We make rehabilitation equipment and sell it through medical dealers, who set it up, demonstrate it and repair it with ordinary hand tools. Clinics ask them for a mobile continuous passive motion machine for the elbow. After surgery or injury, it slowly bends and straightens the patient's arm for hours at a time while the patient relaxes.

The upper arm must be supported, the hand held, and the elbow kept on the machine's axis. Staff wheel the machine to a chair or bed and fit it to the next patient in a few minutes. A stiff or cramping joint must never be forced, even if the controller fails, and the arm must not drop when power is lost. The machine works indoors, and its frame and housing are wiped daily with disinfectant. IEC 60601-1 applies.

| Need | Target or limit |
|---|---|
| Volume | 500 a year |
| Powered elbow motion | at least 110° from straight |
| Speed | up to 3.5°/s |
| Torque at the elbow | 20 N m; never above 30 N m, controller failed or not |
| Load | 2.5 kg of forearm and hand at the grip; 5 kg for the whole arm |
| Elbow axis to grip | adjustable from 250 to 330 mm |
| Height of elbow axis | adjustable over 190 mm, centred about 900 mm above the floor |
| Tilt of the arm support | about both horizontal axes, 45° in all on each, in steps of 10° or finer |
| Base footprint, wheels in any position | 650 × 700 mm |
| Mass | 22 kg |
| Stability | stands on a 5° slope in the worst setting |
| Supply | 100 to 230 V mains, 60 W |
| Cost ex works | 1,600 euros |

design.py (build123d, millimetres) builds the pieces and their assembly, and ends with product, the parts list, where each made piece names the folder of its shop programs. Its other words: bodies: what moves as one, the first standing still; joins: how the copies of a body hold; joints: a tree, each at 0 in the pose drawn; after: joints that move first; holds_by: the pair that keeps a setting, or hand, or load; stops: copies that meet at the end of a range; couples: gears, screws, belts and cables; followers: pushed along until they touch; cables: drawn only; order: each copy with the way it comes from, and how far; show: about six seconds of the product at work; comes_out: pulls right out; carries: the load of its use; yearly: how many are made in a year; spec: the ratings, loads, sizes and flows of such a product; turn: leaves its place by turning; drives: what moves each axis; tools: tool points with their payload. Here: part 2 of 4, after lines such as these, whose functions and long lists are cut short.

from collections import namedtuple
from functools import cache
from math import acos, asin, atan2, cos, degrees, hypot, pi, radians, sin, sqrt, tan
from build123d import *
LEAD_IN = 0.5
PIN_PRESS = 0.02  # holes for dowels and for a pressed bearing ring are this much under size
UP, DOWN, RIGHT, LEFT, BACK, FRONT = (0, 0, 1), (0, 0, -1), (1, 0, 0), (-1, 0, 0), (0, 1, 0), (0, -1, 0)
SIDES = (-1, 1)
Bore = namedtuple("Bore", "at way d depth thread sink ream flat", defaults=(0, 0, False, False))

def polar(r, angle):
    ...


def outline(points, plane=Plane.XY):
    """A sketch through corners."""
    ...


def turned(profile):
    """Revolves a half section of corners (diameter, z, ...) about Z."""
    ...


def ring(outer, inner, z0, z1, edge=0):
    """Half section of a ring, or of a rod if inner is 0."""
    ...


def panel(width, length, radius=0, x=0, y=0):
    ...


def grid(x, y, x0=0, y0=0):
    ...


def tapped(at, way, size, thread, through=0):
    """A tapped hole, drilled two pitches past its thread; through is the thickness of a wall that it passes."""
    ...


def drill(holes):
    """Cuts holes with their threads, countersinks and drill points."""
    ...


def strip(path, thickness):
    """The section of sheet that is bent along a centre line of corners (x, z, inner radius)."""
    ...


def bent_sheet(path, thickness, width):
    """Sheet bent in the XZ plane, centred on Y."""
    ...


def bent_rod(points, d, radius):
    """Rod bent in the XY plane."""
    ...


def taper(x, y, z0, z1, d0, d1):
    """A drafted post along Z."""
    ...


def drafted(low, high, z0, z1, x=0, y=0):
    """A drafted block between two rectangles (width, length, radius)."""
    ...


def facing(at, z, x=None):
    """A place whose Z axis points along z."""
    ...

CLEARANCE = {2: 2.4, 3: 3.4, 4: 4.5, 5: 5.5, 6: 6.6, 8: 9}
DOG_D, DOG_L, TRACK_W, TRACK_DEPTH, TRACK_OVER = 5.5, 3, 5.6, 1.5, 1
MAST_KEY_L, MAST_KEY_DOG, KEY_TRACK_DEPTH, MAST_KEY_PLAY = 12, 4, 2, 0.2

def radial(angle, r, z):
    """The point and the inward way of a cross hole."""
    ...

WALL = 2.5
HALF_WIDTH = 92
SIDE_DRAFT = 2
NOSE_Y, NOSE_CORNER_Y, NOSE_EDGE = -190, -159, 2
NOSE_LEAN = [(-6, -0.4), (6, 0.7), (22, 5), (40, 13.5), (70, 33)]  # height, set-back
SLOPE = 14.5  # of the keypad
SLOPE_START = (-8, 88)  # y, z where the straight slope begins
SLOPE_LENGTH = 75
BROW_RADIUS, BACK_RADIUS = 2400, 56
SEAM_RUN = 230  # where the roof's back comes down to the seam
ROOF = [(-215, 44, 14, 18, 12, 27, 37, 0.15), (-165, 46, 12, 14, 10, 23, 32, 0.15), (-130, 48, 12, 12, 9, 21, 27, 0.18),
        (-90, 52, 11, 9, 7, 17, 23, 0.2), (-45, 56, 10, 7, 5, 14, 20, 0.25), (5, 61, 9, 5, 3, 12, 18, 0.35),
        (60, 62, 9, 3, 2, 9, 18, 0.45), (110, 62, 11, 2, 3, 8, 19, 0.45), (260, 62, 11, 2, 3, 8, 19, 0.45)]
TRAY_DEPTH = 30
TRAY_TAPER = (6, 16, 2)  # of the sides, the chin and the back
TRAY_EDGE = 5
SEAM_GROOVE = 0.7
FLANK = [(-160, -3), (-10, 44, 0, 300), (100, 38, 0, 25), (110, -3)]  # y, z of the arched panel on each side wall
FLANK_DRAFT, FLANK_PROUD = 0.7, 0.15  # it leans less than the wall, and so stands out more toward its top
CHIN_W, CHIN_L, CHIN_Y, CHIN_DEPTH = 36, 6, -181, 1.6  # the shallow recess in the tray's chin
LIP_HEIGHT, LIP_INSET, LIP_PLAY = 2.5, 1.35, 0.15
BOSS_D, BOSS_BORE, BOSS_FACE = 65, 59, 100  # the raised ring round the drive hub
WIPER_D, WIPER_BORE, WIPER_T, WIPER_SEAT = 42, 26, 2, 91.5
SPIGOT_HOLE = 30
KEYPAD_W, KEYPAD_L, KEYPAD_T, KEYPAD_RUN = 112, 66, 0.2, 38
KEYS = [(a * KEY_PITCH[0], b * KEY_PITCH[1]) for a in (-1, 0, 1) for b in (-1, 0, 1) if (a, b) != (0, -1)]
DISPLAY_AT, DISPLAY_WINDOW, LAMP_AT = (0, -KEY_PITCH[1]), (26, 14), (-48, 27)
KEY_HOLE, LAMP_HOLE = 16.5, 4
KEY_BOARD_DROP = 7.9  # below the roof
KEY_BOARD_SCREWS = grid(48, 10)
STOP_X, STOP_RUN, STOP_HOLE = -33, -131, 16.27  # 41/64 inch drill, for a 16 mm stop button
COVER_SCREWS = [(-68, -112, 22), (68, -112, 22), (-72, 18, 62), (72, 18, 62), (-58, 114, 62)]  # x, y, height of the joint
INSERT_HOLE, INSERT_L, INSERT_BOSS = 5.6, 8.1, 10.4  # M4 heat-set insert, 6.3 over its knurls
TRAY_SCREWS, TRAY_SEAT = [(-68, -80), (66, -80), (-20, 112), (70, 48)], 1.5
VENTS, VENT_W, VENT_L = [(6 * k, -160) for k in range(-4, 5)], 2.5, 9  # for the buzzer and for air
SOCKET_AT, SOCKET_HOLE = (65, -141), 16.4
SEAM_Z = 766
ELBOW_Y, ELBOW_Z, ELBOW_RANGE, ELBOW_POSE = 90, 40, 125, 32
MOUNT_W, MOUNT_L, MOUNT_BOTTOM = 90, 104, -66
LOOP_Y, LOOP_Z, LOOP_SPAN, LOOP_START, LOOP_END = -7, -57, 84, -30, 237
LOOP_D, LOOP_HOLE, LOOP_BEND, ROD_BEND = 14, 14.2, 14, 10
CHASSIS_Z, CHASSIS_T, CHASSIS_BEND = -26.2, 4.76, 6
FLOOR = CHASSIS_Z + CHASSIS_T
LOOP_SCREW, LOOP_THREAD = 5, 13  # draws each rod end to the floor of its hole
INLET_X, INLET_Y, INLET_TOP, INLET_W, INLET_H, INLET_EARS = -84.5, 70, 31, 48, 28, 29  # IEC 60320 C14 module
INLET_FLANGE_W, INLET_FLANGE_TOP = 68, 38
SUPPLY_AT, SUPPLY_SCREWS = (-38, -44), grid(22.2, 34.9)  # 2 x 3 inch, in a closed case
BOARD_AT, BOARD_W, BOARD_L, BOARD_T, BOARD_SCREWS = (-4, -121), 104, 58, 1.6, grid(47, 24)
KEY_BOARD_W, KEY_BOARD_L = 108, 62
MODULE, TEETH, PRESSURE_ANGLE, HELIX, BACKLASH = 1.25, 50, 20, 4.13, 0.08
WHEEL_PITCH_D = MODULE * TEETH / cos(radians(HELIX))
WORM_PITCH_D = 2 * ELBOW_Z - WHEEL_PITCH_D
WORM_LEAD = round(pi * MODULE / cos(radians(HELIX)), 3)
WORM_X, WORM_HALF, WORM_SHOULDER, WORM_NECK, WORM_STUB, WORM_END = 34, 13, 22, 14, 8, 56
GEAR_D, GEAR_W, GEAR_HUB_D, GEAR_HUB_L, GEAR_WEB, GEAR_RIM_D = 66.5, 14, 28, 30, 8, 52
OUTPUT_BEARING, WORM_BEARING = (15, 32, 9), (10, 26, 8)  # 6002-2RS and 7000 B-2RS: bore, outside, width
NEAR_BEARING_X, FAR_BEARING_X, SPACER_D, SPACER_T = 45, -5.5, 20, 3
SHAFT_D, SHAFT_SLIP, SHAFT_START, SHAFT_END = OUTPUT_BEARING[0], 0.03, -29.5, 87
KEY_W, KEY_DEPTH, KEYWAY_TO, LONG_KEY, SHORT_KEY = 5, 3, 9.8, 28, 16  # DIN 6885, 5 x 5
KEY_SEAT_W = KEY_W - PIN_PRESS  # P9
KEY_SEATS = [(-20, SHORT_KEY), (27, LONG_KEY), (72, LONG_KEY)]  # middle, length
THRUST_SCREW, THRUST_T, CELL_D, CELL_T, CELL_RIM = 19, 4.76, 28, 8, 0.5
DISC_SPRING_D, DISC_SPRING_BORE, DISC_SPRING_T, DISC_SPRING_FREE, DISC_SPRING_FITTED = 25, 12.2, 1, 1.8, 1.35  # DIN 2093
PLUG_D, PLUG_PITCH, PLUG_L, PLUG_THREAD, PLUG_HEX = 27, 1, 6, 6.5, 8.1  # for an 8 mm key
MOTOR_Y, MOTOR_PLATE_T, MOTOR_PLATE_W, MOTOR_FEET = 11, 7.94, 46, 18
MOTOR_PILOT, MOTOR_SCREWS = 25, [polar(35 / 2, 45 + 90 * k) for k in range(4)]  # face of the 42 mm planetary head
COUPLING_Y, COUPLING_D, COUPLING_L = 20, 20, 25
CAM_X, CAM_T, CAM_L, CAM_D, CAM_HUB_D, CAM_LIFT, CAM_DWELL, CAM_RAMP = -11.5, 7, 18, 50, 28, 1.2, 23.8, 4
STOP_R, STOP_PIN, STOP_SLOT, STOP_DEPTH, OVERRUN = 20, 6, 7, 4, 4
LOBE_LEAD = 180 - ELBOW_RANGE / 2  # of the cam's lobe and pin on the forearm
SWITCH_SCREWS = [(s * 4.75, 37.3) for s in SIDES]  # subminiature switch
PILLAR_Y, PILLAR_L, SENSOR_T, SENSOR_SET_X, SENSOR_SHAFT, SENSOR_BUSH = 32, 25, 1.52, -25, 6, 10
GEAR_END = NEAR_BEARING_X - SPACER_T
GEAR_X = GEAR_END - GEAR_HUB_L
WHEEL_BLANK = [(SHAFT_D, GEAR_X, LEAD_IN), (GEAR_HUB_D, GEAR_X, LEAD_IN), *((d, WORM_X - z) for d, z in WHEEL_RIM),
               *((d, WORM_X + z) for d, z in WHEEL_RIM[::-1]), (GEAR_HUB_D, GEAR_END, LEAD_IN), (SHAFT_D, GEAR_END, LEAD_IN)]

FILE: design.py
def keyway(z0, z1):
    with Locations((0, -KEYWAY_TO / 2, (z0 + z1) / 2)):
        Box(KEY_W, KEYWAY_TO, z1 - z0, mode=Mode.SUBTRACT)


def tooth_gap(z):
    """The gap on +X that the worm's thread generates, at a distance z from the wheel's middle; u is measured from the worm's axis."""
    pitch, tip = WORM_PITCH_D / 2, sqrt((WORM_PITCH_D / 2 + 1.25 * MODULE) ** 2 - z ** 2)
    flanks = []
    for s in SIDES:
        thread = lambda u: s * (WORM_LEAD / 4 - (hypot(u, z) - pitch) * tan(radians(PRESSURE_ANGLE))) + WORM_LEAD * atan2(z, u) / (2 * pi)
        points = [Vector(ELBOW_Z - tip, thread(tip), WORM_X + z)]
        for share in (0.1, 0.55, 1):
            u = tip + (ELBOW_Z - GEAR_D / 2 - 0.3 - tip) * share
            y = (pitch - u) * 0.01 / (thread(u + 0.01) - thread(u))
            points.append(Vector(ELBOW_Z - u, y, WORM_X + z).rotate(Axis.Z, degrees((thread(u) - y) / (WHEEL_PITCH_D / 2))))
        flanks.append(points)
    joints = [Edge.make_line(flanks[0][k], flanks[1][k]) for k in (0, -1)]
    return Wire([*joints, *(edge for points in flanks for edge in (Edge.make_line(*points[:2]), Edge.make_spline(points[1:])))])


def make_worm_wheel():
    gap = Solid.make_loft([tooth_gap(k * (GEAR_W / 2 + 0.05) / 3) for k in range(-3, 4)])
    with BuildPart() as p:
        turned(WHEEL_BLANK)
        with Locations((0, 0, WORM_X)):
            Torus(ELBOW_Z, WORM_PITCH_D / 2 - MODULE, mode=Mode.SUBTRACT)
        add([gap.rotate(Axis.Z, 360 * (k + 0.5) / TEETH) for k in range(TEETH)], mode=Mode.SUBTRACT)
        keyway(GEAR_X, GEAR_END)
    return p.part


SHOULDER_X, SPIGOT_X = FAR_BEARING_X + OUTPUT_BEARING[2], NEAR_BEARING_X + OUTPUT_BEARING[2] + SPACER_T
SHAFT = [(0, SHAFT_START), (SHAFT_D - SHAFT_SLIP, SHAFT_START, LEAD_IN), (SHAFT_D - SHAFT_SLIP, FAR_BEARING_X - 1), (SHAFT_D, FAR_BEARING_X), (SHAFT_D, SHOULDER_X), (SPACER_D, SHOULDER_X), (SPACER_D, GEAR_X),
         (SHAFT_D, GEAR_X), (SHAFT_D, SPIGOT_X - SPACER_T), (SHAFT_D - SHAFT_SLIP, SPIGOT_X - SPACER_T + 1), (SHAFT_D - SHAFT_SLIP, SHAFT_END, LEAD_IN), (0, SHAFT_END)]
SHAFT_BORES = [tapped((0, 0, SHAFT_END), DOWN, 6, 14)._replace(sink=7), Bore((0, 0, SHAFT_START), UP, SENSOR_SHAFT, 12, ream=True)]
SHAFT_HOLES = [Bore(*radial(90, SHAFT_D / 2, SENSOR_SET_X), 3.1, SHAFT_D / 2 - 1)]


def make_output_shaft():
    with BuildPart() as p:
        turned(SHAFT)
        drill(SHAFT_BORES + SHAFT_HOLES)
        for z, length in KEY_SEATS:
            extrude(outline(panel(KEY_SEAT_W, length, KEY_SEAT_W / 2, 0, z), Plane.XZ.offset(SHAFT_D / 2 - KEY_DEPTH)), KEY_W, mode=Mode.SUBTRACT)
    return p.part


SPACER = ring(SPACER_D, SHAFT_D + 0.1, 0, SPACER_T)


def make_shaft_spacer():
    with BuildPart() as p:
        turned(SPACER)
    return p.part


LOBE = 90 + LOBE_LEAD
CAM_BLANK = [(SHAFT_D, CAM_X, LEAD_IN), (CAM_D + 2 * CAM_LIFT, CAM_X), (CAM_D + 2 * CAM_LIFT, CAM_X - CAM_T), (CAM_HUB_D, CAM_X - CAM_T), (CAM_HUB_D, CAM_X - CAM_L, LEAD_IN), (SHAFT_D, CAM_X - CAM_L, LEAD_IN)]
CAM_HOLES = [Bore((*polar(STOP_R, LOBE), CAM_X), DOWN, STOP_PIN - PIN_PRESS, CAM_T + 0.7, ream=True), Bore(*radial(90, CAM_HUB_D / 2, SENSOR_SET_X), 3, 10, 8.5)]


def make_cam():
    ramp = lambda s: [polar(CAM_D / 2, LOBE + s * (CAM_DWELL + CAM_RAMP)), polar(CAM_D / 2 + CAM_LIFT, LOBE + s * CAM_DWELL)]
    with BuildPart() as p:
        turned(CAM_BLANK)
        with BuildSketch(Plane.XY.offset(CAM_X)):
            with BuildLine():
                ThreePointArc(ramp(1)[0], polar(CAM_D / 2, LOBE + 180), ramp(-1)[0])
                Polyline(*ramp(-1), polar(CAM_D, LOBE), *ramp(1)[::-1])
            make_face()
        extrude(amount=-CAM_L, mode=Mode.INTERSECT)
        keyway(CAM_X - CAM_L, CAM_X)
        drill(CAM_HOLES)
    return p.part


THRUST_CAP = panel(2 * THRUST_SCREW + 14, 30, 6)
CELL_BORE = 16
THRUST_HOLES = [Bore((0, 0, 0), UP, WORM_STUB + 2, THRUST_T), *(Bore((s * THRUST_SCREW, 0, 0), UP, CLEARANCE[4] + 0.3, THRUST_T) for s in SIDES)]


def make_thrust_cap():
    with BuildPart() as p:
        extrude(outline(THRUST_CAP), THRUST_T)
        drill(THRUST_HOLES)
    return p.part


PRELOAD_PLUG = [(PLUG_HEX - 0.1, 0), (PLUG_D, 0, 0.6), (PLUG_D, PLUG_L, 0.6), (PLUG_HEX - 0.1, PLUG_L)]


def make_preload_plug():
    with BuildPart() as p:
        turned(PRELOAD_PLUG)
        hex_socket(PLUG_L, PLUG_HEX, PLUG_L)
    return p.part


MOTOR_PLATE = [(-MOTOR_PLATE_W / 2, FLOOR), (MOTOR_PLATE_W / 2, FLOOR), (MOTOR_PLATE_W / 2, 20, 0, 4), (-MOTOR_PLATE_W / 2, 20, 0, 4)]
MOTOR_PLATE_BORE = Bore((0, 0, MOTOR_PLATE_T), DOWN, MOTOR_PILOT + 0.05, MOTOR_PLATE_T + 1, sink=MOTOR_PILOT + 1, flat=True)
MOTOR_PLATE_HOLES = [*(Bore((x, y, MOTOR_PLATE_T), DOWN, CLEARANCE[4], MOTOR_PLATE_T + 1) for x, y in MOTOR_SCREWS),
                     *(tapped((s * MOTOR_FEET, FLOOR, MOTOR_PLATE_T / 2), BACK, 3, 8) for s in SIDES)]


def make_motor_plate():
    with BuildPart() as p:
        extrude(outline(MOTOR_PLATE), MOTOR_PLATE_T)
        drill([MOTOR_PLATE_BORE, *MOTOR_PLATE_HOLES])
    return p.part


SENSOR_PLATE = panel(2 * PILLAR_Y + 10, 20, 4)
SENSOR_HOLES = [Bore((0, 0, 0), UP, SENSOR_BUSH + 0.2, SENSOR_T), *(Bore((s * PILLAR_Y, 0, 0), UP, CLEARANCE[3], SENSOR_T) for s in SIDES)]


def make_sensor_plate():
    with BuildPart() as p:
        extrude(outline(SENSOR_PLATE), SENSOR_T)
        drill(SENSOR_HOLES)
    return p.part


# ---------------------------------------------------------------- cover and tray

def roof_line(run):
    """y, z and slope of the roof's middle, at a distance from the slope's start."""
    (y, z), slope = SLOPE_START, radians(SLOPE)
    back_arc = BACK_RADIUS * radians(SLOPE + 90 - SIDE_DRAFT)
    legs = [(run, BROW_RADIUS)] if run < 0 else [(min(run, SLOPE_LENGTH), 0), (min(max(run - SLOPE_LENGTH, 0), back_arc), BACK_RADIUS), (max(run - SLOPE_LENGTH - back_arc, 0), 0)]
    for length, radius in legs:
        after = slope - length / radius if radius else slope
        y += radius * (sin(slope) - sin(after)) if radius else length * cos(slope)
        z += radius * (cos(after) - cos(slope)) if radius else length * sin(slope)
        slope = after
    return y, z, slope


def roof_place(run, x=0):
    """A place on the roof, Z outward and Y up the slope."""
    y, z, slope = roof_line(run)
    return facing((x, y, z), (0, -sin(slope), cos(slope)), RIGHT)


def roof_row(run):
    a, b = next((a, b) for a, b in zip(ROOF, ROOF[1:]) if run <= b[0])
    return [u + (v - u) * (run - a[0]) / (b[0] - a[0]) for u, v in zip(a[1:], b[1:])]


def roof_corners(run, wall):
    """Corners (x, drop) of the right half of the roof, set in by a wall, and their blend."""
    flat, crease_in, crease, ledge_in, ledge, shoulder, blend = roof_row(run)
    _, z, slope = roof_line(run)
    side = lambda drop: HALF_WIDTH - (z - drop * cos(slope)) * tan(radians(SIDE_DRAFT))
    points = [Vector(*p) for p in ((0, 0), (flat, 0), (side(crease) - crease_in, crease), (side(ledge) - ledge_in, ledge), (side(shoulder), shoulder), (side(shoulder + 8), shoulder + 8))]
    ways = [(b - a).normalized() for a, b in zip(points, points[1:])]
    return [p + Vector(-a.Y - b.Y, a.X + b.X) * (wall / (1 + a.dot(b))) for p, a, b in zip(points[1:], ways, ways[1:])], blend


def blended(points, blend):
    """Edges through points, with each inner corner blended."""
    edges, start = [], points[0]
    for k, (a, p, b) in enumerate(zip(points, points[1:], points[2:])):
        reach = min((a - p).length, (b - p).length, 14) * blend
        u, v = p + (a - p).normalized() * (6 * blend if k == 0 else reach), p + (b - p).normalized() * (6 * blend if k == len(points) - 3 else reach)
        edges += [Edge.make_line(start, u), Edge.make_bezier(u, p, v)]
        start = v
    return edges + [Edge.make_line(start, points[-1])]


@cache
def hood(wall):
    """Roof, sides and back of the cover as one loft, set in by a wall; it runs on past the nose and below the seam."""
    first, last, count, sections = -205, 240, 30, []
    for k in range(count):
        run = first + (last - first) * k / (count - 1)
        y, z, slope = roof_line(run)
        half, blend = roof_corners(run, wall)
        right = [Vector(p.X, y + p.Y * sin(slope), z - p.Y * cos(slope)) for p in half]
        foot_y, foot_z = y + (z + 14) * tan(slope), -14
        if run > SLOPE_LENGTH / 2:
            y0, z0, slope0 = roof_line(SLOPE_LENGTH / 2)
            start, (y1, z1, slope1) = y0 + (z0 + 14) * tan(slope0), roof_line(last)
            share = 1 - (1 - (run - SLOPE_LENGTH / 2) / (last - SLOPE_LENGTH / 2)) ** 3
            foot_y, foot_z = start + (y1 + 40 * sin(slope1) - start) * share, -14 + (z1 - 40 * cos(slope1) + 14) * share
        right.append(Vector(HALF_WIDTH - wall - foot_z * tan(radians(SIDE_DRAFT)), foot_y, foot_z))
        points = right[::-1] + [Vector(-p.X, p.Y, p.Z) for p in right]
        sections.append(Wire(blended(points, blend) + [Edge.make_line(points[-1], points[0])]))
    return Solid.make_loft(sections)


def nose_arc(z, inset, reach):
    """The nose's arc at a height, between x = -reach and reach."""
    bulge = NOSE_CORNER_Y - NOSE_Y
    radius = (HALF_WIDTH ** 2 + bulge ** 2) / (2 * bulge)
    end = NOSE_Y + inset + radius - sqrt(radius ** 2 - reach ** 2)
    return [Vector(-reach, end, z), Vector(0, NOSE_Y + inset, z), Vector(reach, end, z)]


@cache
def ahead_of_nose(wall):
    sections = []
    for z, lean in NOSE_LEAN:
        a, middle, b = nose_arc(z, lean + wall * 1.1, HALF_WIDTH + 10)
        far = [Vector(p.X, NOSE_Y - 40, z) for p in (b, a)]
        sections.append(Wire([Edge.make_three_point_arc(a, middle, b), Edge.make_line(b, far[0]), Edge.make_line(*far), Edge.make_line(far[1], a)]))
    return Solid.make_loft(sections)


def plan(z, inset=0, share=0):
    """The outline of the seam at a height, set in all round and by a share of the tray's taper."""
    side, chin, back = (share * t for t in TRAY_TAPER)
    run = SEAM_RUN
    half, blend = roof_corners(run, inset)
    right = [Vector(p.X - side, roof_line(run)[0] - back - p.Y, z) for p in half]
    a, middle, b = nose_arc(z, chin + inset * 1.1, right[-1].X)
    return Wire(blended([b, *right[::-1], *(Vector(-p.X, p.Y, z) for p in right), a], blend) + [Edge.make_three_point_arc(a, middle, b)])


def below(z):
    return Solid.make_box(400, 600, 100, Plane((-200, -300, z - 100)))


def on_slope(x, y, drop=0):
    """A point of the keypad's plane."""
    return (roof_place(KEYPAD_RUN) * Pos(x, y, -drop)).position


def under_slope(drop):
    """All that lies deeper than drop under the keypad."""
    return roof_place(KEYPAD_RUN) * Solid.make_box(200, 200, 60, Plane((-100, -100, -drop - 60)))


@cache
def cover_outside():
    with BuildPart() as body:
        add(hood(0))
        add([ahead_of_nose(0), below(-4)], mode=Mode.SUBTRACT)
        nose = body.faces().sort_by(Axis.Y)[0]
        fillet(nose.edges().filter_by(lambda e: e.center().Z > 0), NOSE_EDGE)
        lean = lambda s, z: (s * (HALF_WIDTH + FLANK_PROUD - z * tan(radians(FLANK_DRAFT))), z)
        with BuildPart():
            extrude(outline(FLANK, Plane.YZ), HALF_WIDTH + 1, both=True)
            extrude(outline([lean(1, -5), lean(1, 50), lean(-1, 50), lean(-1, -5)], Plane.XZ), -NOSE_Y, both=True, mode=Mode.INTERSECT)
        add(below(0), mode=Mode.SUBTRACT)
        axis = Plane((0, ELBOW_Y, ELBOW_Z), x_dir=BACK, z_dir=UP)
        inside = HALF_WIDTH - 10
        boss = [(0, -inside), (BOSS_D / 2 + 3, -inside), (BOSS_D / 2 + 3, -HALF_WIDTH + 3), (BOSS_D / 2 + 0.3, -HALF_WIDTH - 2, 0, 4), (BOSS_D / 2, -BOSS_FACE, 0, 1.2),
                (BOSS_BORE / 2, -BOSS_FACE), (BOSS_BORE / 2 - 0.4, -WIPER_SEAT), (0, -WIPER_SEAT)]
        revolve(outline(boss, axis), Axis(axis.origin, RIGHT))
        middle, length = on_slope(0, 0, KEYPAD_T), KEYPAD_L * cos(radians(SLOPE))
        recess = drafted((KEYPAD_W + 0.1, length + 0.3, 2), (KEYPAD_W + 1.1, length + 1.3, 2.5), middle.Z - 15, middle.Z + 15, 0, middle.Y)
        add(recess.cut(under_slope(KEYPAD_T)), mode=Mode.SUBTRACT)
    return body.part


@cache
def cover_room():
    """The room under the cover, less its bosses; it reaches below the seam."""
    with BuildPart() as room:
        add(hood(WALL))
        add([ahead_of_nose(WALL), below(-2)], mode=Mode.SUBTRACT)
        add(Solid.make_loft([plan(-1, LIP_INSET - LIP_PLAY - 0.1), plan(LIP_HEIGHT + 0.3, LIP_INSET - LIP_PLAY + 0.1)], ruled=True))
        for x, y, z in COVER_SCREWS:
            seat = Solid.make_cylinder(INSERT_HOLE / 2, INSERT_L + 1, Plane((x, y, z)))
            add(taper(x, y, z, z + 45, INSERT_BOSS, INSERT_BOSS + 1.2).cut(seat, taper(x, y, z + INSERT_L, z + 46, INSERT_HOLE - 0.2, INSERT_HOLE - 1.4)), mode=Mode.SUBTRACT)
        for x, y in KEY_BOARD_SCREWS:
            at = on_slope(x, y, KEY_BOARD_DROP - 2.5)
            add(taper(at.X, at.Y, at.Z - 5, at.Z + 9, 5.4, 5.8).cut(under_slope(KEY_BOARD_DROP)), mode=Mode.SUBTRACT)
    return room.part


@cache
def cover_windows():
    """Openings that the core forms: keys, lamp, display, and the notch for the mains inlet."""
    posts = [(on_slope(x, y, 1), KEY_HOLE) for x, y in KEYS] + [(on_slope(*LAMP_AT, 1), LAMP_HOLE)]
    at, (w, l) = on_slope(*DISPLAY_AT, 1), DISPLAY_WINDOW
    notch = [(INLET_Y - INLET_W / 2 - 1.2, -1), (INLET_Y + INLET_W / 2 + 1.2, -1), (INLET_Y + INLET_W / 2 + 0.5, INLET_TOP + 0.5, 0, 1), (INLET_Y - INLET_W / 2 - 0.5, INLET_TOP + 0.5, 0, 1)]
    return [*(taper(p.X, p.Y, p.Z - 5.5, p.Z + 5.5, d + 0.2, d - 0.2) for p, d in posts),
            drafted((w + 0.2, l + 0.2, 1.1), (w - 0.2, l - 0.2, 0.9), at.Z - 5, at.Z + 5, at.X, at.Y),
            Solid.extrude(outline(notch, Plane.YZ.offset(-HALF_WIDTH - 2)).face(), (8, 0, 0))]


def spigot_hole():
    return Solid.make_cone(SPIGOT_HOLE / 2 - 0.1, SPIGOT_HOLE / 2 + 0.1, 8, Plane((WIPER_SEAT - 6, ELBOW_Y, ELBOW_Z), z_dir=RIGHT))


def cover_holes():
    """Drilled square to the roof: pilot holes for the key board's screws, and the stop button's hole."""
    normal, stop = tuple(roof_place(KEYPAD_RUN).z_axis.direction), roof_place(STOP_RUN, STOP_X)
    return [*(Bore(tuple(on_slope(x, y, KEY_BOARD_DROP)), normal, 1.7, 5.6) for x, y in KEY_BOARD_SCREWS),
            Bore(tuple((stop * Pos(0, 0, 0.5)).position), tuple(-stop.z_axis.direction), STOP_HOLE, WALL + 2)]


def make_cover():
    with BuildPart() as p:
        add(cover_outside())
        add(cover_room(), mode=Mode.SUBTRACT)
        add([*cover_windows(), spigot_hole()], mode=Mode.SUBTRACT)
        drill(cover_holes())
    return p.part


def tray_wells():
    """Screw wells: x, y, top, thickness under the screw's head."""
    return [(*well, WALL) for well in COVER_SCREWS] + [(x, y, CHASSIS_Z, TRAY_SEAT) for x, y in TRAY_SCREWS]


def tray_body(wall, top):
    floor = -TRAY_DEPTH + wall
    with BuildPart() as body:
        add(Solid.make_loft([plan(floor, wall, 1 - wall / TRAY_DEPTH), plan(top, wall, -top / TRAY_DEPTH)], ruled=True))
        fillet(body.edges().group_by(Axis.Z)[0], TRAY_EDGE - wall)
    return body.part


@cache
def tray_room():
    """The room in the tray, without regard to its screw wells; it reaches above the lip."""
    with BuildPart() as room:
        add(tray_body(WALL, 0))
        add(Solid.make_loft([plan(0, WALL), plan(LIP_HEIGHT + 1, WALL - 0.1)], ruled=True))
    return room.part


def tray_posts():
    return [taper(x, y, -TRAY_DEPTH + 1, z, 12.6 + 0.04 * (z + TRAY_DEPTH), 12.6) for x, y, z, _ in tray_wells()]


def tray_outside():
    """The tray as far up as the groove at the seam."""
    body = tray_body(0, -SEAM_GROOVE)
    skin = body - Pos(0, 0, CHIN_DEPTH) * body
    return body - (skin & drafted((CHIN_W + 0.6, CHIN_L + 0.6, 2.3), (CHIN_W, CHIN_L, 2), -TRAY_DEPTH, -SEAM_GROOVE - 1, 0, CHIN_Y))


def tray_lip():
    """The floor of the groove, and the lip that enters the cover."""
    land = Solid.make_loft([plan(-SEAM_GROOVE - 0.5, SEAM_GROOVE), plan(0, SEAM_GROOVE + 0.2)], ruled=True)
    return land + Solid.make_loft([plan(-0.5, LIP_INSET - 0.03), plan(LIP_HEIGHT, LIP_INSET + 0.2)], ruled=True)


def tray_windows():
    w, l = MOUNT_W + 1.5, MOUNT_L + 1.5
    return [drafted((w, l, 1), (w + 0.2, l + 0.2, 1.1), -TRAY_DEPTH - 1, -TRAY_DEPTH + WALL + 1, 0, LOOP_Y),
            *(drafted((VENT_W, VENT_L, 1), (VENT_W + 0.2, VENT_L + 0.2, 1.1), -TRAY_DEPTH - 1, -TRAY_DEPTH + WALL + 1, *at) for at in VENTS),
            taper(*SOCKET_AT, -TRAY_DEPTH - 1, -TRAY_DEPTH + WALL + 1, SOCKET_HOLE - 0.1, SOCKET_HOLE + 0.1),
            *(taper(x, y, z - seat - 1, z + 1, 4.4, 4.6) for x, y, z, seat in tray_wells())]


def tray_pins():
    """The hollows of the screw wells."""
    return [taper(x, y, -TRAY_DEPTH - 1, z - seat, 9 + 0.04 * (z - seat + TRAY_DEPTH + 1), 9) for x, y, z, seat in tray_wells()]


def make_tray():
    with BuildPart() as p:
        add([tray_outside(), tray_lip()])
        add(tray_room(), mode=Mode.SUBTRACT)
        add(tray_posts())
        add(tray_pins(), mode=Mode.SUBTRACT)
        add(tray_windows(), mode=Mode.SUBTRACT)
    return p.part


KEYPAD = panel(KEYPAD_W, KEYPAD_L, 2)


def make_keypad():
    """Smoked polyester film; the display shines through it."""
    with BuildPart() as p:
        extrude(outline(KEYPAD), KEYPAD_T)
    return p.part


def make_wiper():
    with BuildPart() as p:
        turned(ring(WIPER_D, WIPER_BORE, 0, WIPER_T))
    return p.part


# ---------------------------------------------------------------- forearm frame; X along the elbow axis, Y along the forearm

ARM_X, ARM_SPAN = 187, 146
HUB_D, HUB_L, HUB_SOCKET_Z, HUB_SOCKET_R = 60, 24, 12.5, 11
HUB_X = ARM_X - ARM_SPAN / 2 - HUB_SOCKET_Z
TICKS, TICK_D, TICK_L = 72, 1.2, 2.5  # one for each 5 degrees
SPIGOT_D = 28
# Tubes and cross rod are bonded into the hubs with epoxy, in a jig that holds both hubs on one mandrel. The sockets' play takes a degree of error in the rod's bends,
# and the welded tubes spring to its span (1 mm with 10 N). A set screw under the cap then bears on each plain end
TUBE_PLAY, CROSS_PLAY, HUB_SET_SCREW, HUB_SET_L, HUB_SET_R = 0.2, 0.4, 4, 4, 16.5
# A nut on a stud clamps drive hub, spacers, bearing and worm wheel against the shaft's shoulder with 9 N m; the cap only covers it
NUT_WELL_D, NUT_WELL_FLOOR, HUB_WASHER_T, HUB_STUD_L, HUB_STUD_IN = 20, 10, 4, 55, 12
CAP_D, CAP_L, CAP_SPIGOT, CAP_BLEND, CAP_SCREW_SEAT = 36, 12, 4, 2.4, 4
TUBE_D, TUBE_WALL = 14, 2
ROD_D, ROD_HOLE = 9, 9.2
CROSS_D, CROSS_DROP = 10, 55
CLAMP_D, CLAMP_START, CLAMP_L, CLAMP_SOCKET, CLAMP_AT, KNOB_DROOP = 21, 187, 40, 10, 205, 20
CLAMP_BORE = ROD_D + 0.3
TUBE_L = CLAMP_START + CLAMP_SOCKET - HUB_SOCKET_R
BOW_SAG = 55
END_BAR = 326
LEG_END, REACH = 35, (0, 140)  # the grip lies 225 to 365 from the elbow axis
FLAT_DEPTH, KNOB_TIP = 1.2, 3
PIVOT_D, PIVOT_START, PIVOT_END = 18, 313.5, 339
YOKE_W, YOKE_T, YOKE_BEND, YOKE_WEB, YOKE_KINK = 18, 3.42, 3.8, 37, 238
GRIP_AT, GRIP_D, GRIP_L, SPINDLE_D = 225, 27, 108, 16
BUSH_D, BUSH_PLAY, BUSH_RIM_D, BUSH_RIM = 10, 0.1, 16, 3
BUSH_SINK = 2.24 * 6  # for an ISO 10642 M6 head
# The yoke's seat is milled to thickness and the washer is turned, so that the play of 0.3 stays within 0.1 to 0.5
YOKE_SEAT_L, YOKE_SEAT_T, PIVOT_WASHER_D, PIVOT_WASHER_T, YOKE_PLAY = 24, 3, 20, 2.5, 0.3
# A wave spring lies round the bush, in recesses of boss and washer, and presses washer and yoke on the bush's rim with 44 N, 4 more or less over that play
WAVE_D, WAVE_BORE, WAVE_T, WAVE_TURNS, WAVE_FREE, WAVE_RECESS, WASHER_RECESS = 14, 10, 0.3, 3, 4.95, 1, 1.2
WAVE_GAP = WAVE_RECESS + YOKE_PLAY + WASHER_RECESS
BUSH_L = YOKE_SEAT_T + PIVOT_WASHER_T + YOKE_PLAY + WAVE_RECESS

HUB_RIM = [(HUB_D, 0, 0.8), (HUB_D, HUB_L, 0, 2), (NUT_WELL_D, HUB_L, LEAD_IN)]
DRIVE_HUB = [(SHAFT_D, SPIGOT_X - HUB_X, LEAD_IN), (SPIGOT_D - 5, SPIGOT_X - HUB_X), (SPIGOT_D, SPIGOT_X - HUB_X + 2.5), (SPIGOT_D, 0), *HUB_RIM, (NUT_WELL_D, NUT_WELL_FLOOR), (SHAFT_D, NUT_WELL_FLOOR)]
OUTER_HUB = [(CLEARANCE[6], CAP_SCREW_SEAT), (11, CAP_SCREW_SEAT), (11, 0), (20, 0), (22, 1), (43, 1), (45, 0), *HUB_RIM, (NUT_WELL_D, HUB_L - CAP_SPIGOT - 1), (CLEARANCE[6], HUB_L - CAP_SPIGOT - 1)]
TICK_HOLES = [Bore((*polar(HUB_D / 2 - 0.2, 360 * k / TICKS), 0), UP, TICK_D, TICK_L, flat=True) for k in range(TICKS)]


def hub_sockets(rod_angle):
    """Angle, diameter and play of the side tube and the cross rod."""
    return (90, TUBE_D, TUBE_PLAY), (rod_angle, CROSS_D, CROSS_PLAY)


def hub_holes(rod_angle):
    """The two sockets, and the threads of their set screws."""
    return [*(Bore(*radial(a, HUB_D / 2, HUB_SOCKET_Z), d + play, HUB_D / 2 - HUB_SOCKET_R, sink=d + 2, flat=True) for a, d, play in hub_sockets(rod_angle)),
            *(tapped((*polar(HUB_SET_R, a), HUB_L), DOWN, HUB_SET_SCREW, 0, through=HUB_L - HUB_SOCKET_Z - d / 2) for a, d, _ in hub_sockets(rod_angle))]


def make_drive_hub():
    with BuildPart() as p:
        turned(DRIVE_HUB)
        keyway(SPIGOT_X - HUB_X, HUB_L)
        drill(hub_holes(0) + TICK_HOLES)
    return p.part


def make_outer_hub():
    with BuildPart() as p:
        turned(OUTER_HUB)
        drill(hub_holes(180) + TICK_HOLES)
    return p.part


HUB_WASHER = ring(NUT_WELL_D - 0.2, CLEARANCE[6], 0, HUB_WASHER_T)


def make_hub_washer():
    with BuildPart() as p:
        turned(HUB_WASHER)
    return p.part


HUB_CAP = [(0, -CAP_SPIGOT), (NUT_WELL_D - 0.05, -CAP_SPIGOT, LEAD_IN), (NUT_WELL_D - 0.05, 0), (CAP_D + 6, 0), (CAP_D + 6, 0.4), (CAP_D + 1, 0.4, 0, CAP_BLEND), (CAP_D, CAP_L, 0, 2), (0, CAP_L)]
CAP_BORE = tapped((0, 0, -CAP_SPIGOT), UP, 6, 11)

def make_hub_cap():
    with BuildPart() as p:
        turned(HUB_CAP)
        drill([CAP_BORE])
    return p.part


def make_side_tube():
    with BuildPart() as p:
        turned(ring(TUBE_D, TUBE_D - 2 * TUBE_WALL, 0, TUBE_L))
    return p.part


CROSS_PATH = [(-ARM_SPAN / 2, -HUB_SOCKET_R), (-ARM_SPAN / 2, -CROSS_DROP), (ARM_SPAN / 2, -CROSS_DROP), (ARM_SPAN / 2, -HUB_SOCKET_R)]


def make_cross_rod():
    with BuildPart() as p:
        bent_rod(CROSS_PATH, CROSS_D, ROD_BEND)
    return p.part


CLAMP = [(TUBE_D + 0.1, 0, LEAD_IN), (CLAMP_D, 0, 1), (CLAMP_D, CLAMP_L, 1), (CLAMP_BORE, CLAMP_L, LEAD_IN), (CLAMP_BORE, CLAMP_SOCKET), (TUBE_D + 0.1, CLAMP_SOCKET)]
CLAMP_HOLES = [Bore(*radial(0, CLAMP_D / 2, CLAMP_AT - CLAMP_START), 6, 10, 8.2)]


def make_clamp_collar():
    with BuildPart() as p:
        turned(CLAMP)
        drill(CLAMP_HOLES)
    return p.part


BOW_R = round(((ARM_SPAN / 2) ** 2 + BOW_SAG ** 2) / (2 * BOW_SAG))
BOW_CENTRE = sqrt(BOW_R ** 2 - (ARM_SPAN / 2) ** 2)
BOW_HALF = degrees(asin(ARM_SPAN / 2 / BOW_R) - asin(CLAMP_D / 2 / BOW_R))


def make_bow():
    """An arc about the origin, hanging toward -Y."""
    with BuildPart() as p:
        with BuildSketch(Plane.XZ.rotated((0, 0, -90 - BOW_HALF))):
            with Locations((BOW_R, 0)):
                Circle(ROD_D / 2)
        revolve(axis=Axis.Z, revolution_arc=2 * BOW_HALF)
    return p.part


U_PATH = [(-ARM_SPAN / 2, LEG_END), (-ARM_SPAN / 2, END_BAR), (ARM_SPAN / 2, END_BAR), (ARM_SPAN / 2, LEG_END)]
U_FLAT = (CLAMP_AT - REACH[1] - KNOB_TIP, CLAMP_AT - REACH[0] + KNOB_TIP)
FLAT_R = ROD_D / 2 - FLAT_DEPTH


def knob_way(side):
    return side * cos(radians(KNOB_DROOP)), 0, -sin(radians(KNOB_DROOP))


def make_u_frame():
    with BuildPart() as p:
        bent_rod(U_PATH, ROD_D, ROD_BEND)
        for s in SIDES:
            with BuildSketch(Plane((s * ARM_SPAN / 2, sum(U_FLAT) / 2, 0), x_dir=BACK, z_dir=knob_way(s)).offset(FLAT_R)):
                Rectangle(U_FLAT[1] - U_FLAT[0], ROD_D)
            extrude(amount=ROD_D, mode=Mode.SUBTRACT)
    return p.part


PIVOT_BOSS = [(0, PIVOT_START - END_BAR), (PIVOT_D, PIVOT_START - END_BAR, 0.3), (PIVOT_D, PIVOT_END - END_BAR, 1.5), (0, PIVOT_END - END_BAR)]
PIVOT_SLOT = panel(PIVOT_D + ROD_HOLE, ROD_HOLE, ROD_HOLE / 2, PIVOT_D / 2 + 0.1)
PIVOT_HOLES = [Bore((0, 0, PIVOT_START - END_BAR), UP, 6, 11, 9), Bore((0, 0, PIVOT_START - END_BAR), UP, WAVE_D + 0.5, WAVE_RECESS, flat=True)]


def make_pivot_boss():
    """It straddles the end bar; the slot opens toward +Y."""
    with BuildPart() as p:
        turned(PIVOT_BOSS)
        extrude(outline(PIVOT_SLOT, Plane.YZ), PIVOT_D, both=True, mode=Mode.SUBTRACT)
        drill(PIVOT_HOLES)
    return p.part


PIVOT_BUSH = [(BUSH_SINK, 0), (BUSH_RIM_D, 0), (BUSH_RIM_D, BUSH_RIM), (BUSH_D - BUSH_PLAY, BUSH_RIM), (BUSH_D - BUSH_PLAY, BUSH_RIM + BUSH_L, 0.3),
              (6.2, BUSH_RIM + BUSH_L), (6.2, (BUSH_SINK - 6.2) / 2)]


def make_pivot_bush():
    with BuildPart() as p:
        turned(PIVOT_BUSH)
    return p.part


PIVOT_WASHER = [(BUSH_D + 0.2, 0), (PIVOT_WASHER_D, 0), (PIVOT_WASHER_D, PIVOT_WASHER_T, 0.3), (WAVE_D + 0.5, PIVOT_WASHER_T),
                (WAVE_D + 0.5, PIVOT_WASHER_T - WASHER_RECESS), (BUSH_D + 0.2, PIVOT_WASHER_T - WASHER_RECESS)]


def make_pivot_washer():
    with BuildPart() as p:
        turned(PIVOT_WASHER)
    return p.part


def make_wave_washer():
    """Turns of three waves each, crest to crest, as fitted."""
    # The turns are drawn as closed rings that merge at their crests
    rise = (WAVE_GAP - WAVE_T / 2) / WAVE_TURNS - WAVE_T / 2

    def section(turn, angle):
        z = turn * (rise + WAVE_T / 2) + rise * (1 + cos(radians(3 * angle + 180 * turn))) / 2
        return Wire.make_polygon([(*polar(d / 2, angle), h) for d, h, _ in ring(WAVE_D - 0.1 * (turn % 2), WAVE_BORE + 0.1 * (1 + turn % 2), z, z + WAVE_T)])
    with BuildPart() as p:
        add([Solid.make_loft([section(turn, start + 15 * k) for k in range(13)]) for turn in range(WAVE_TURNS) for start in (0, 180)])
    return p.part


YOKE_SEAT = PIVOT_START - YOKE_PLAY - PIVOT_WASHER_T
YOKE_TOP, YOKE_HALF = YOKE_SEAT - YOKE_SEAT_T + YOKE_T / 2, (GRIP_L + YOKE_T) / 2
YOKE_SIDE = [(YOKE_WEB, YOKE_TOP, YOKE_BEND), (YOKE_HALF, YOKE_KINK, YOKE_BEND), (YOKE_HALF, GRIP_AT - YOKE_W / 2)]
YOKE_PATH = [(-x, *rest) for x, *rest in YOKE_SIDE[::-1]] + YOKE_SIDE
YOKE_HOLES = [Bore((0, 0, YOKE_SEAT), DOWN, BUSH_D, YOKE_SEAT_T + 1.5, ream=True)]


def make_yoke():
    """Z runs along the forearm."""
    with BuildPart() as p:
        bent_sheet(YOKE_PATH, YOKE_T, YOKE_W)
        extrude(outline(panel(YOKE_W, 400, YOKE_W / 2, 0, GRIP_AT - YOKE_W / 2 + 200), Plane.YZ), GRIP_L, both=True, mode=Mode.INTERSECT)
        extrude(outline(panel(YOKE_SEAT_L, YOKE_W + 2), Plane.XY.offset(YOKE_SEAT)), YOKE_T, mode=Mode.SUBTRACT)
        drill([*YOKE_HOLES, Bore((-GRIP_L, 0, GRIP_AT), RIGHT, CLEARANCE[5], 2 * GRIP_L)])
    return p.part


SPINDLE = ring(SPINDLE_D, 0, -GRIP_L / 2, GRIP_L / 2, 0.8)
SPINDLE_BORES = [tapped((0, 0, s * GRIP_L / 2), (0, 0, -s), 5, 11) for s in SIDES]


def make_grip_spindle():
    with BuildPart() as p:
        turned(SPINDLE)
        drill(SPINDLE_BORES)
    return p.part


GRIP_BORE, GRIP_SLEEVE = SPINDLE_D - 0.5, GRIP_L - 1


def make_grip():
    with BuildPart() as p:
        turned(ring(GRIP_D, GRIP_BORE, -GRIP_SLEEVE / 2, GRIP_SLEEVE / 2))
    return p.part


# ---------------------------------------------------------------- upper-arm cradle; origin between the loop's rods, under the arm

CRADLE_TRAVEL = (-28, 0)
SLIDER_L, SLIDER_W, SLIDER_BOTTOM, SLIDER_TOP = 72, 28, -13.1, 12
POST_D, POST_L, POSTS = 8, 12.5, grid(31, LOOP_SPAN / 2)
PLATE_W, PLATE_L, PLATE_T = 80, 96, 4.76
TROUGH_Z = SLIDER_TOP + POST_L + PLATE_T
TROUGH_T, TROUGH_BEND, TROUGH_L, TROUGH_FLOOR, TROUGH_SIDE, TROUGH_ANGLE, TROUGH_CORNER = 3.42, 4.3, 98, 46, 31, 62, 3
STRAP_W, STRAP_T, STRAP_SLOT, STRAP_SLOT_DOWN = 68, 2, 11, 10.5
STRAP_CROWN, STRAP_FALL, STRAP_R = 77, 7, 200
PAD_T, PAD_HALF, BAND_W, TAPE_T = 6, 31, 25, 1
TAPE_W, STRAP_TAIL = 50, -15

LOOP_PATH = [(LOOP_START, -LOOP_SPAN / 2), (LOOP_END, -LOOP_SPAN / 2), (LOOP_END, LOOP_SPAN / 2), (LOOP_START, LOOP_SPAN / 2)]
LOOP_FLAT = (ARM_X + CRADLE_TRAVEL[0] - KNOB_TIP, ARM_X + CRADLE_TRAVEL[1] + KNOB_TIP)
LOOP_FLAT_R = LOOP_D / 2 - FLAT_DEPTH
LOOP_HOLES = [tapped((LOOP_START, s * LOOP_SPAN / 2, 0), RIGHT, LOOP_SCREW, LOOP_THREAD) for s in SIDES]


def make_rod_loop():
    with BuildPart() as p:
        bent_rod(LOOP_PATH, LOOP_D, LOOP_BEND)
        with BuildSketch(Plane.XY.offset(-LOOP_FLAT_R)):
            with Locations((sum(LOOP_FLAT) / 2, -LOOP_SPAN / 2)):
                Rectangle(LOOP_FLAT[1] - LOOP_FLAT[0], LOOP_D)
        extrude(amount=-LOOP_D, mode=Mode.SUBTRACT)
        drill(LOOP_HOLES)
    return p.part


SLIDER_HOLES = [Bore((SLIDER_L / 2, 0, 0), LEFT, LOOP_HOLE, SLIDER_L + 1, sink=LOOP_HOLE + 1),
                *(Bore((x, 0, SLIDER_TOP), DOWN, 4, 9, 7) for x, y in POSTS if y > 0), Bore((0, 0, SLIDER_BOTTOM), UP, 6, 11, 9.2)]


def make_slider():
    with BuildPart() as p:
        extrude(outline(panel(SLIDER_L, SLIDER_W), Plane.XY.offset(SLIDER_BOTTOM)), SLIDER_TOP - SLIDER_BOTTOM)
        drill(SLIDER_HOLES)
    return p.part


POST = ring(POST_D, 4.2, 0, POST_L)


def make_post():
    with BuildPart() as p:
        turned(POST)
    return p.part


CRADLE_PLATE = panel(PLATE_W, PLATE_L, 2)
CRADLE_PLATE_HOLES = [Bore((x, y, 0), UP, CLEARANCE[4] + 0.3, PLATE_T) for x, y in POSTS]


def make_cradle_plate():
    with BuildPart() as p:
        extrude(outline(CRADLE_PLATE), PLATE_T)
        drill(CRADLE_PLATE_HOLES)
    return p.part


def trough_side(up):
    """A point on the middle of the trough's right side."""
    x, z = polar(up, TROUGH_ANGLE)
    return TROUGH_FLOOR + x, TROUGH_Z + TROUGH_T / 2 + z


TROUGH_PATH = [(-trough_side(TROUGH_SIDE)[0], trough_side(TROUGH_SIDE)[1]), *((s * TROUGH_FLOOR, trough_side(0)[1], TROUGH_BEND) for s in SIDES), trough_side(TROUGH_SIDE)]
TROUGH_HOLES = [Bore((x, y, TROUGH_Z + TROUGH_T), DOWN, CLEARANCE[4], TROUGH_T + 1, sink=9) for x, y in POSTS]
SLOT_X, SLOT_Z = trough_side(TROUGH_SIDE - STRAP_SLOT_DOWN)
STRAP_SLOT_OUTLINE = panel(STRAP_W + 3, STRAP_SLOT, 1.5)


def make_trough():
    with BuildPart() as p:
        bent_sheet(TROUGH_PATH, TROUGH_T, TROUGH_L)
        fillet(p.edges().filter_by(lambda e: abs(e.length - TROUGH_T) < 0.01), TROUGH_CORNER)
        for s in SIDES:
            normal = polar(1, TROUGH_ANGLE - 90)
            extrude(outline(STRAP_SLOT_OUTLINE, Plane((s * SLOT_X, 0, SLOT_Z), x_dir=BACK, z_dir=(s * normal[0], 0, normal[1]))), TROUGH_T, both=True, mode=Mode.SUBTRACT)
        drill(TROUGH_HOLES)
    return p.part


CUSHION, CUSHION_T = panel(2 * TROUGH_FLOOR - 8, TROUGH_L - 2, 2), 2


def make_trough_pad():
    with BuildPart() as p:
        extrude(outline(CUSHION), CUSHION_T)
    return p.part


def arch(x):
    """A point on the legs of the strap's inner arch."""
    return x, STRAP_CROWN - abs(x) * tan(radians(STRAP_FALL))


def layer(path, rise, thickness):
    """The way of a layer that lies rise outside the strap's inner run."""
    return [(x, z, *(r + rise - thickness / 2 for r in corner[2:])) for (x, z, *_), corner in zip(strip([p[:2] for p in path], 2 * rise)[::-1], path)]


# The strap is 515 long, and closes with 50 of lap or more on arms of up to 380 girth. Drawn tight on the empty cradle it makes one and a half turns:
# from its tail under the cradle plate over the arch, round under the tail, and over the arch again, where its hook tape takes the loop tape.
STRAP_LAP, STRAP_UNDER = STRAP_T + 2 * TAPE_T, TROUGH_Z - PLATE_T - STRAP_T / 2
STRAP_RISE = [(STRAP_TAIL, STRAP_UNDER), (PLATE_W / 2 + 7, STRAP_UNDER, 8), (SLOT_X + 2.8, SLOT_Z - 10, 6), (*arch(SLOT_X - 13.2), 18)]
STRAP_DROP = [(*arch(11 - SLOT_X), 20), (-SLOT_X - 5, SLOT_Z - 10, 7), (-PLATE_W / 2 - 9, STRAP_UNDER - STRAP_LAP, 9)]
CROWN = (*arch(0), STRAP_R)
STRAP_PATH = layer([*STRAP_RISE, CROWN, *STRAP_DROP, (STRAP_TAIL, STRAP_UNDER - STRAP_LAP)], 0, STRAP_T)[:-1] + layer([*STRAP_RISE, CROWN, arch(-52)], STRAP_LAP, STRAP_T)[1:]
PAD_PATH = layer([arch(PAD_HALF), CROWN, arch(-PAD_HALF)], -(STRAP_T + PAD_T) / 2, PAD_T)
LOOP_TAPE_PATH = layer([*STRAP_RISE, CROWN, arch(-PAD_HALF)], (STRAP_T + TAPE_T) / 2, TAPE_T)
HOOK_TAPE_PATH, BAND_PATH = (layer([arch(29), CROWN, arch(-50)], STRAP_LAP + s * (STRAP_T + TAPE_T) / 2, TAPE_T) for s in SIDES)


def make_strap():
    with BuildPart() as p:
        bent_sheet(STRAP_PATH, STRAP_T, STRAP_W)
    return p.part


def make_strap_pad():
    with BuildPart() as p:
        bent_sheet(PAD_PATH, PAD_T, STRAP_W)
    return p.part


def make_loop_tape():
    with BuildPart() as p:
        bent_sheet(LOOP_TAPE_PATH, TAPE_T, TAPE_W)
    return p.part


def make_hook_tape():
    with BuildPart() as p:
        bent_sheet(HOOK_TAPE_PATH, TAPE_T, TAPE_W)
    return p.part


def make_strap_band():
    """Webbing that stiffens the strap's free end."""
    with BuildPart() as p:
        bent_sheet(BAND_PATH, TAPE_T, BAND_W)
    return p.part


# ---------------------------------------------------------------- boards and bought parts

# No two headers of the main board take the same plug; motor and stop button have latching ones
Series = namedtuple("Series", "pitch ends depth height amps")
Header = namedtuple("Header", "reference piece series pins at")
JST = {"PH": Series(2, 1.9, 4.5, 8, 2), "XH": Series(2.5, 2.4, 5.75, 10, 3), "VH": Series(3.96, 0, 8.5, 16.5, 10)}
PLUGS = {"supply": Header("J1", "Supply plug", "XH", 2, (-34, 23)), "angle": Header("J2", "Angle plug", "PH", 3, (-19, 23)),
         "limits": Header("J3", "Limit plug", "PH", 4, (-4, 23)), "load": Header("J4", "Load plug", "PH", 5, (11, 23)),
         "motor": Header("J5", "Motor plug", "VH", 4, (33, 23)), "stop": Header("J6", "Stop plug", "VH", 5, (-10, -23)),
         "keys": Header("J7", "Signal plug", "XH", 4, (14, -23)), "pendant": Header("J8", "Pendant plug", "PH", 6, (33, -23))}
KEY_PLUG_AT, BOARD_HOLE, KEY_BOARD_HOLE = (-18, 9.5), 3.2, 2.5
PIN_ROW, POWER_PIN_HOLE = 0.5, 1.7  # a header's pins stand behind its middle
POWER_PINS = [(h.at[0] + JST[h.series].pitch * (k - (h.pins - 1) / 2), h.at[1] + PIN_ROW) for h in PLUGS.values() if h.series == "VH" for k in range(h.pins)]


def board(width, length, screws, hole, pins=()):
    with BuildPart() as p:
        extrude(outline(panel(width, length, 2)), BOARD_T)
        drill([Bore((x, y, 0), UP, d, BOARD_T) for spots, d in ((screws, hole), (pins, POWER_PIN_HOLE)) for x, y in spots])
    return p.part


def make_main_board():
    return board(BOARD_W, BOARD_L, BOARD_SCREWS, BOARD_HOLE, POWER_PINS)


def make_key_board():
    return board(KEY_BOARD_W, KEY_BOARD_L, KEY_BOARD_SCREWS, KEY_BOARD_HOLE)


def blocks(*boxes):
    """Boxes (x, y, z of the underside, width, length, height)."""
    for x, y, z, *size in boxes:
        with Locations((x, y, z)):
            Box(*size, align=(Align.CENTER, Align.CENTER, Align.MIN))


def make_plug(name):
    size, pins = JST[PLUGS[name].series], PLUGS[name].pins
    width, header = size.pitch * pins + size.ends, 0.7 * size.height
    with BuildPart() as p:
        blocks((0, 0, 0, width, size.depth, header), (0, 0, header, width - 1.6, size.depth - 1.6, size.height - header))
    return p.part


SUPPLY_PLUG_Y, SUPPLY_PLUG_H = 34, 16


def make_power_supply():
    """Its insulating case covers all that is live; the plugs stand in shrouds at its ends."""
    with BuildPart() as p:
        blocks((0, 0, 0, 50.8, 76.2, BOARD_T), *((0, s * SUPPLY_PLUG_Y, BOARD_T, 20, 8, SUPPLY_PLUG_H - BOARD_T) for s in SIDES))
        extrude(outline(panel(50.8, 60, 2), Plane.XY.offset(BOARD_T)), 24)
        drill([Bore((x, y, 0), UP, BOARD_HOLE, BOARD_T) for x, y in SUPPLY_SCREWS])
    return p.part


INLET_TABS, INLET_DEPTH = [(-17, 6), (-9, 6), (-13, -7)], 36


def make_mains_inlet():
    """Its flange bears on z = 0 and faces +Z: C14 inlet, fuse drawer and rocker."""
    with BuildPart() as p:
        blocks((0, 0, -INLET_DEPTH + 8, INLET_W - 0.4, INLET_H - 0.4, INLET_DEPTH - 8), (0, 0, 0, INLET_FLANGE_W - 2, INLET_H, 3), (0, 0, 3, INLET_W, INLET_H, 4), (17, 0, 7, 9, 18, 2),
               *((x, y, -INLET_DEPTH, 6, 3, 8) for x, y in INLET_TABS))
        extrude(outline([(-21, -12), (-5, -12), (-5, 12), (-21, 12, 4)], Plane.XY.offset(7)), -16, mode=Mode.SUBTRACT)
        blocks((-11, -7, -9, 4, 2, 12), (-11, 7, -9, 4, 2, 12), (-15, 0, -9, 4, 2, 15), (3, 0, 7, 9, 22, 0.6))
        drill([Bore((s * INLET_EARS, 0, 3), DOWN, CLEARANCE[3], 4, sink=6.8) for s in SIDES])
    return p.part


PLANETARY_L, STEPPER_L = 41, 40


def make_gearmotor():
    """The shaft points to +Z from the face at z = 0."""
    with BuildPart() as p:
        turned([(0, -PLANETARY_L), (42, -PLANETARY_L), (42, 0), (MOTOR_PILOT, 0), (MOTOR_PILOT, 2), (WORM_STUB + 0.1, 2), (WORM_STUB + 0.1, -12), (0, -12)])
        extrude(outline([(x, y, 4) for x, y, *_ in panel(42, 42)], Plane.XY.offset(-PLANETARY_L)), -STEPPER_L)
        blocks((0, 24, -PLANETARY_L - STEPPER_L + 2, 16, 6, 8))
        drill([Bore((x, y, 0), DOWN, 4, 10, flat=True) for x, y in MOTOR_SCREWS])
    return p.part


def make_rod(d, z0, z1):
    with BuildPart() as p:
        turned(ring(d, 0, z0, z1, d / 10 if d < 6 else LEAD_IN))
    return p.part


def make_ring(outer, inner, height):
    with BuildPart() as p:
        turned(ring(outer, inner, 0, height))
    return p.part


def make_load_cell():
    """Its raised rim bears on the outer ring of the worm's bearing."""
    with BuildPart() as p:
        turned([(CELL_BORE, 0), (CELL_D, 0), (CELL_D, CELL_T - CELL_RIM), (25, CELL_T - CELL_RIM), (25, CELL_T), (21, CELL_T), (21, CELL_T - CELL_RIM), (CELL_BORE, CELL_T - CELL_RIM)])
    return p.part


def make_disc_spring(thickness, fitted):
    """Its outer edge bears on z = 0."""
    with BuildPart() as p:
        turned([(DISC_SPRING_D, 0), (DISC_SPRING_D, thickness), (DISC_SPRING_BORE, fitted), (DISC_SPRING_BORE, fitted - thickness)])
    return p.part


def make_coupling():
    with BuildPart() as p:
        turned([(WORM_STUB, 0), (COUPLING_D, 0), (COUPLING_D, 10), (COUPLING_D - 1, 10), (COUPLING_D - 1, 15), (COUPLING_D, 15), (COUPLING_D, COUPLING_L), (WORM_STUB, COUPLING_L)])
        drill([Bore((6.5, 10, z), FRONT, 4.5, 6, flat=True) for z in (4, COUPLING_L - 4)])
    return p.part


def make_key(length):
    with BuildPart() as p:
        extrude(outline(panel(KEY_W, length, KEY_W / 2), Plane.XZ.offset(SHAFT_D / 2 - KEY_DEPTH)), KEY_W)
    return p.part


def make_potentiometer():
    """Its face bears on z = 0; bush and shaft point to +Z."""
    with BuildPart() as p:
        turned([(0, -15), (22, -15), (22, 0), (SENSOR_BUSH, 0), (SENSOR_BUSH, 7), (SENSOR_SHAFT + 0.05, 7), (SENSOR_SHAFT + 0.05, -5), (0, -5)])
        blocks((0, -12, -11, 8, 6, 6))
    return p.part


def make_panel_nut(thread, flats, height):
    with BuildPart() as p:
        with BuildSketch():
            RegularPolygon(flats / 2, 6, major_radius=False)
            Circle(thread / 2, mode=Mode.SUBTRACT)
        extrude(amount=height)
    return p.part


def make_pillar():
    with BuildPart() as p:
        with BuildSketch():
            RegularPolygon(5.5 / 2, 6, major_radius=False)
        extrude(amount=PILLAR_L)
        turned(ring(3, 0, -6, 0))
        drill([Bore((0, 0, PILLAR_L), DOWN, 3, 8, flat=True)])
    return p.part


SWITCH_T, ROLLER_D = 6.4, 4.8


def make_limit_switch():
    """About the elbow axis, on the lid's face."""
    with BuildPart() as p:
        blocks((0, 35.1, 0, 19.8, 10.2, SWITCH_T), *((x, 42, 1.6, 1.5, 3.6, 3.2) for x in (-8, 8)))
        extrude(outline(panel(ROLLER_D + 0.2, 8, 0, 0, 30), Plane.XY.offset(1.5)), 3.4, mode=Mode.SUBTRACT)
        drill([Bore((x, y, 0), UP, 2.3, SWITCH_T) for x, y in SWITCH_SCREWS])
    return p.part


def make_switch_roller():
    with BuildPart() as p:
        with BuildSketch(Plane.XY.offset(1.6)):
            with Locations((0, CAM_D / 2 + ROLLER_D / 2)):
                Circle(ROLLER_D / 2)
                Rectangle(ROLLER_D, 5, align=(Align.CENTER, Align.MIN))
        extrude(amount=3.2)
    return p.part


STOP_BODY_L, STOP_STROKE = 34, 3


def make_stop_switch():
    with BuildPart() as p:
        turned([(0, -STOP_BODY_L), (15.6, -STOP_BODY_L), (15.6, -12), (16, -12), (16, 0), (22, 0), (22, 7, 1), (18.1, 7), (18.1, 1), (0, 1)])
    return p.part


def make_stop_button():
    with BuildPart() as p:
        turned([(0, 1 + STOP_STROKE), (18, 1 + STOP_STROKE), (18, 7 + STOP_STROKE), (21, 7 + STOP_STROKE), (21, 13), (25, 13.5), (25, 18, 0, 2), (18, 18), (16, 17.2), (0, 17.2)])
    return p.part


def make_pendant_socket():
    """With its dust cap; its flange bears on z = 0."""
    with BuildPart() as p:
        turned([(0, -14), (13, -14), (13, -9), (16, -9), (16, 0), (21, 0), (21, 12, 0, 1.5), (0, 12)])
    return p.part


CLIPS, KEY_CLIP, CLIP_Z = [(0, -8), (0, -58)], (68, -40), -4


def make_cable_clip():
    with BuildPart() as p:
        blocks((0, 0, 0, 18, 14, 1.5), (0, 0, 1.5, 4, 4, CLIP_Z - FLOOR - 6), (0, 0, CLIP_Z - FLOOR - 5, 18, 4, 10))
        with Locations((0, 0, CLIP_Z - FLOOR)):
            Box(15, 5, 7, mode=Mode.SUBTRACT)
    return p.part


def make_earth_lug():
    with BuildPart() as p:
        turned(ring(8, 4.3, 0, 0.8))
        blocks((0, 6, 0, 4, 6, 0.8), (0, 12, 0, 4, 7, 4))
    return p.part


SOCKET_AF = {2: 1.5, 3: 2.5, 4: 3, 5: 4, 6: 5, 8: 6}


def hex_socket(top, flats, depth):
    extrude(outline([polar(flats / sqrt(3), 60 * k) for k in range(6)], Plane.XY.offset(top)), -depth, mode=Mode.SUBTRACT)


@cache
def make_screw(name):
    """A standard screw by its name, such as ISO4762 M4x12."""
    kind, size = name.split()
    d, length = (float(v) for v in size.lstrip("M").split("x"))
    shank = [(0, -length), (d, -length, min(0.12 * d, 0.6))]
    with BuildPart() as p:
        if kind == "ISO4762":
            head = {2: 3.8, 3: 5.5, 4: 7, 5: 8.5, 6: 10, 8: 13}[d]
            turned([*shank, (d, 0), (head, 0), (head, d, d / 10), (0, d)])
            hex_socket(d, SOCKET_AF[d], 0.55 * d)
        elif kind == "ISO7380":
            head, top = {3: 5.7, 4: 7.6, 5: 9.5, 6: 10.5}[d], 0.55 * d
            turned([*shank, (d, 0), (head, 0), (head, 0.15 * top), (0.8 * head, 0.66 * top), (0.45 * head, top), (0, top)])
            hex_socket(top, SOCKET_AF[d - 1] if d > 3 else 2, 0.35 * d)
        elif kind == "ISO10642":
            turned([*shank, (d, -0.62 * d), (2.24 * d, 0), (0, 0)])
            hex_socket(0, SOCKET_AF[d - 1] if d > 3 else 2, 0.4 * d)
        elif kind in ("ISO4026", "ISO4028"):
            dog = [(0, -length), (DOG_D, -length, 0.2), (DOG_D, MAST_KEY_DOG - length), (d, MAST_KEY_DOG - length, 0.6)]
            turned([*(dog if kind == "ISO4028" else shank), (d, 0), (0, 0)])
            hex_socket(0, d / 2, 0.45 * d)
        else:
            head, top = {2.2: (4.2, 1.8), 3: (5.6, 2.4), 4: (8, 3.1)}[d]
            tip = [(0, -length), (0.2 * d, -length), (d, -length + 0.8 * d)] if kind == "TAPPING" else shank
            turned([*tip, (d, 0), (head, 0), (head, 0.45 * top), (0.6 * head, top), (0, top)])
            with Locations((0, 0, top)):
                for turn in (0, 90):
                    Box(0.5 * head, 0.2 * d, top, rotation=(0, 0, turn), mode=Mode.SUBTRACT)
    return p.part


# ---------------------------------------------------------------- places

HEAD = Pos(0, 0, SEAM_Z)
ELBOW = HEAD * Pos(0, ELBOW_Y, ELBOW_Z)
SWING = ELBOW * Rot(ELBOW_POSE, 0, 0)
ON_SHAFT = SWING * facing((0, 0, 0), RIGHT, DOWN)
ARM = SWING * Pos(ARM_X, 0, 0)
ALONG_ARM = ARM * Rot(-90, 0, 0)
HUBS = [ON_SHAFT * Pos(0, 0, HUB_X), ARM * facing((ARM_X - HUB_X, 0, 0), LEFT, UP)]
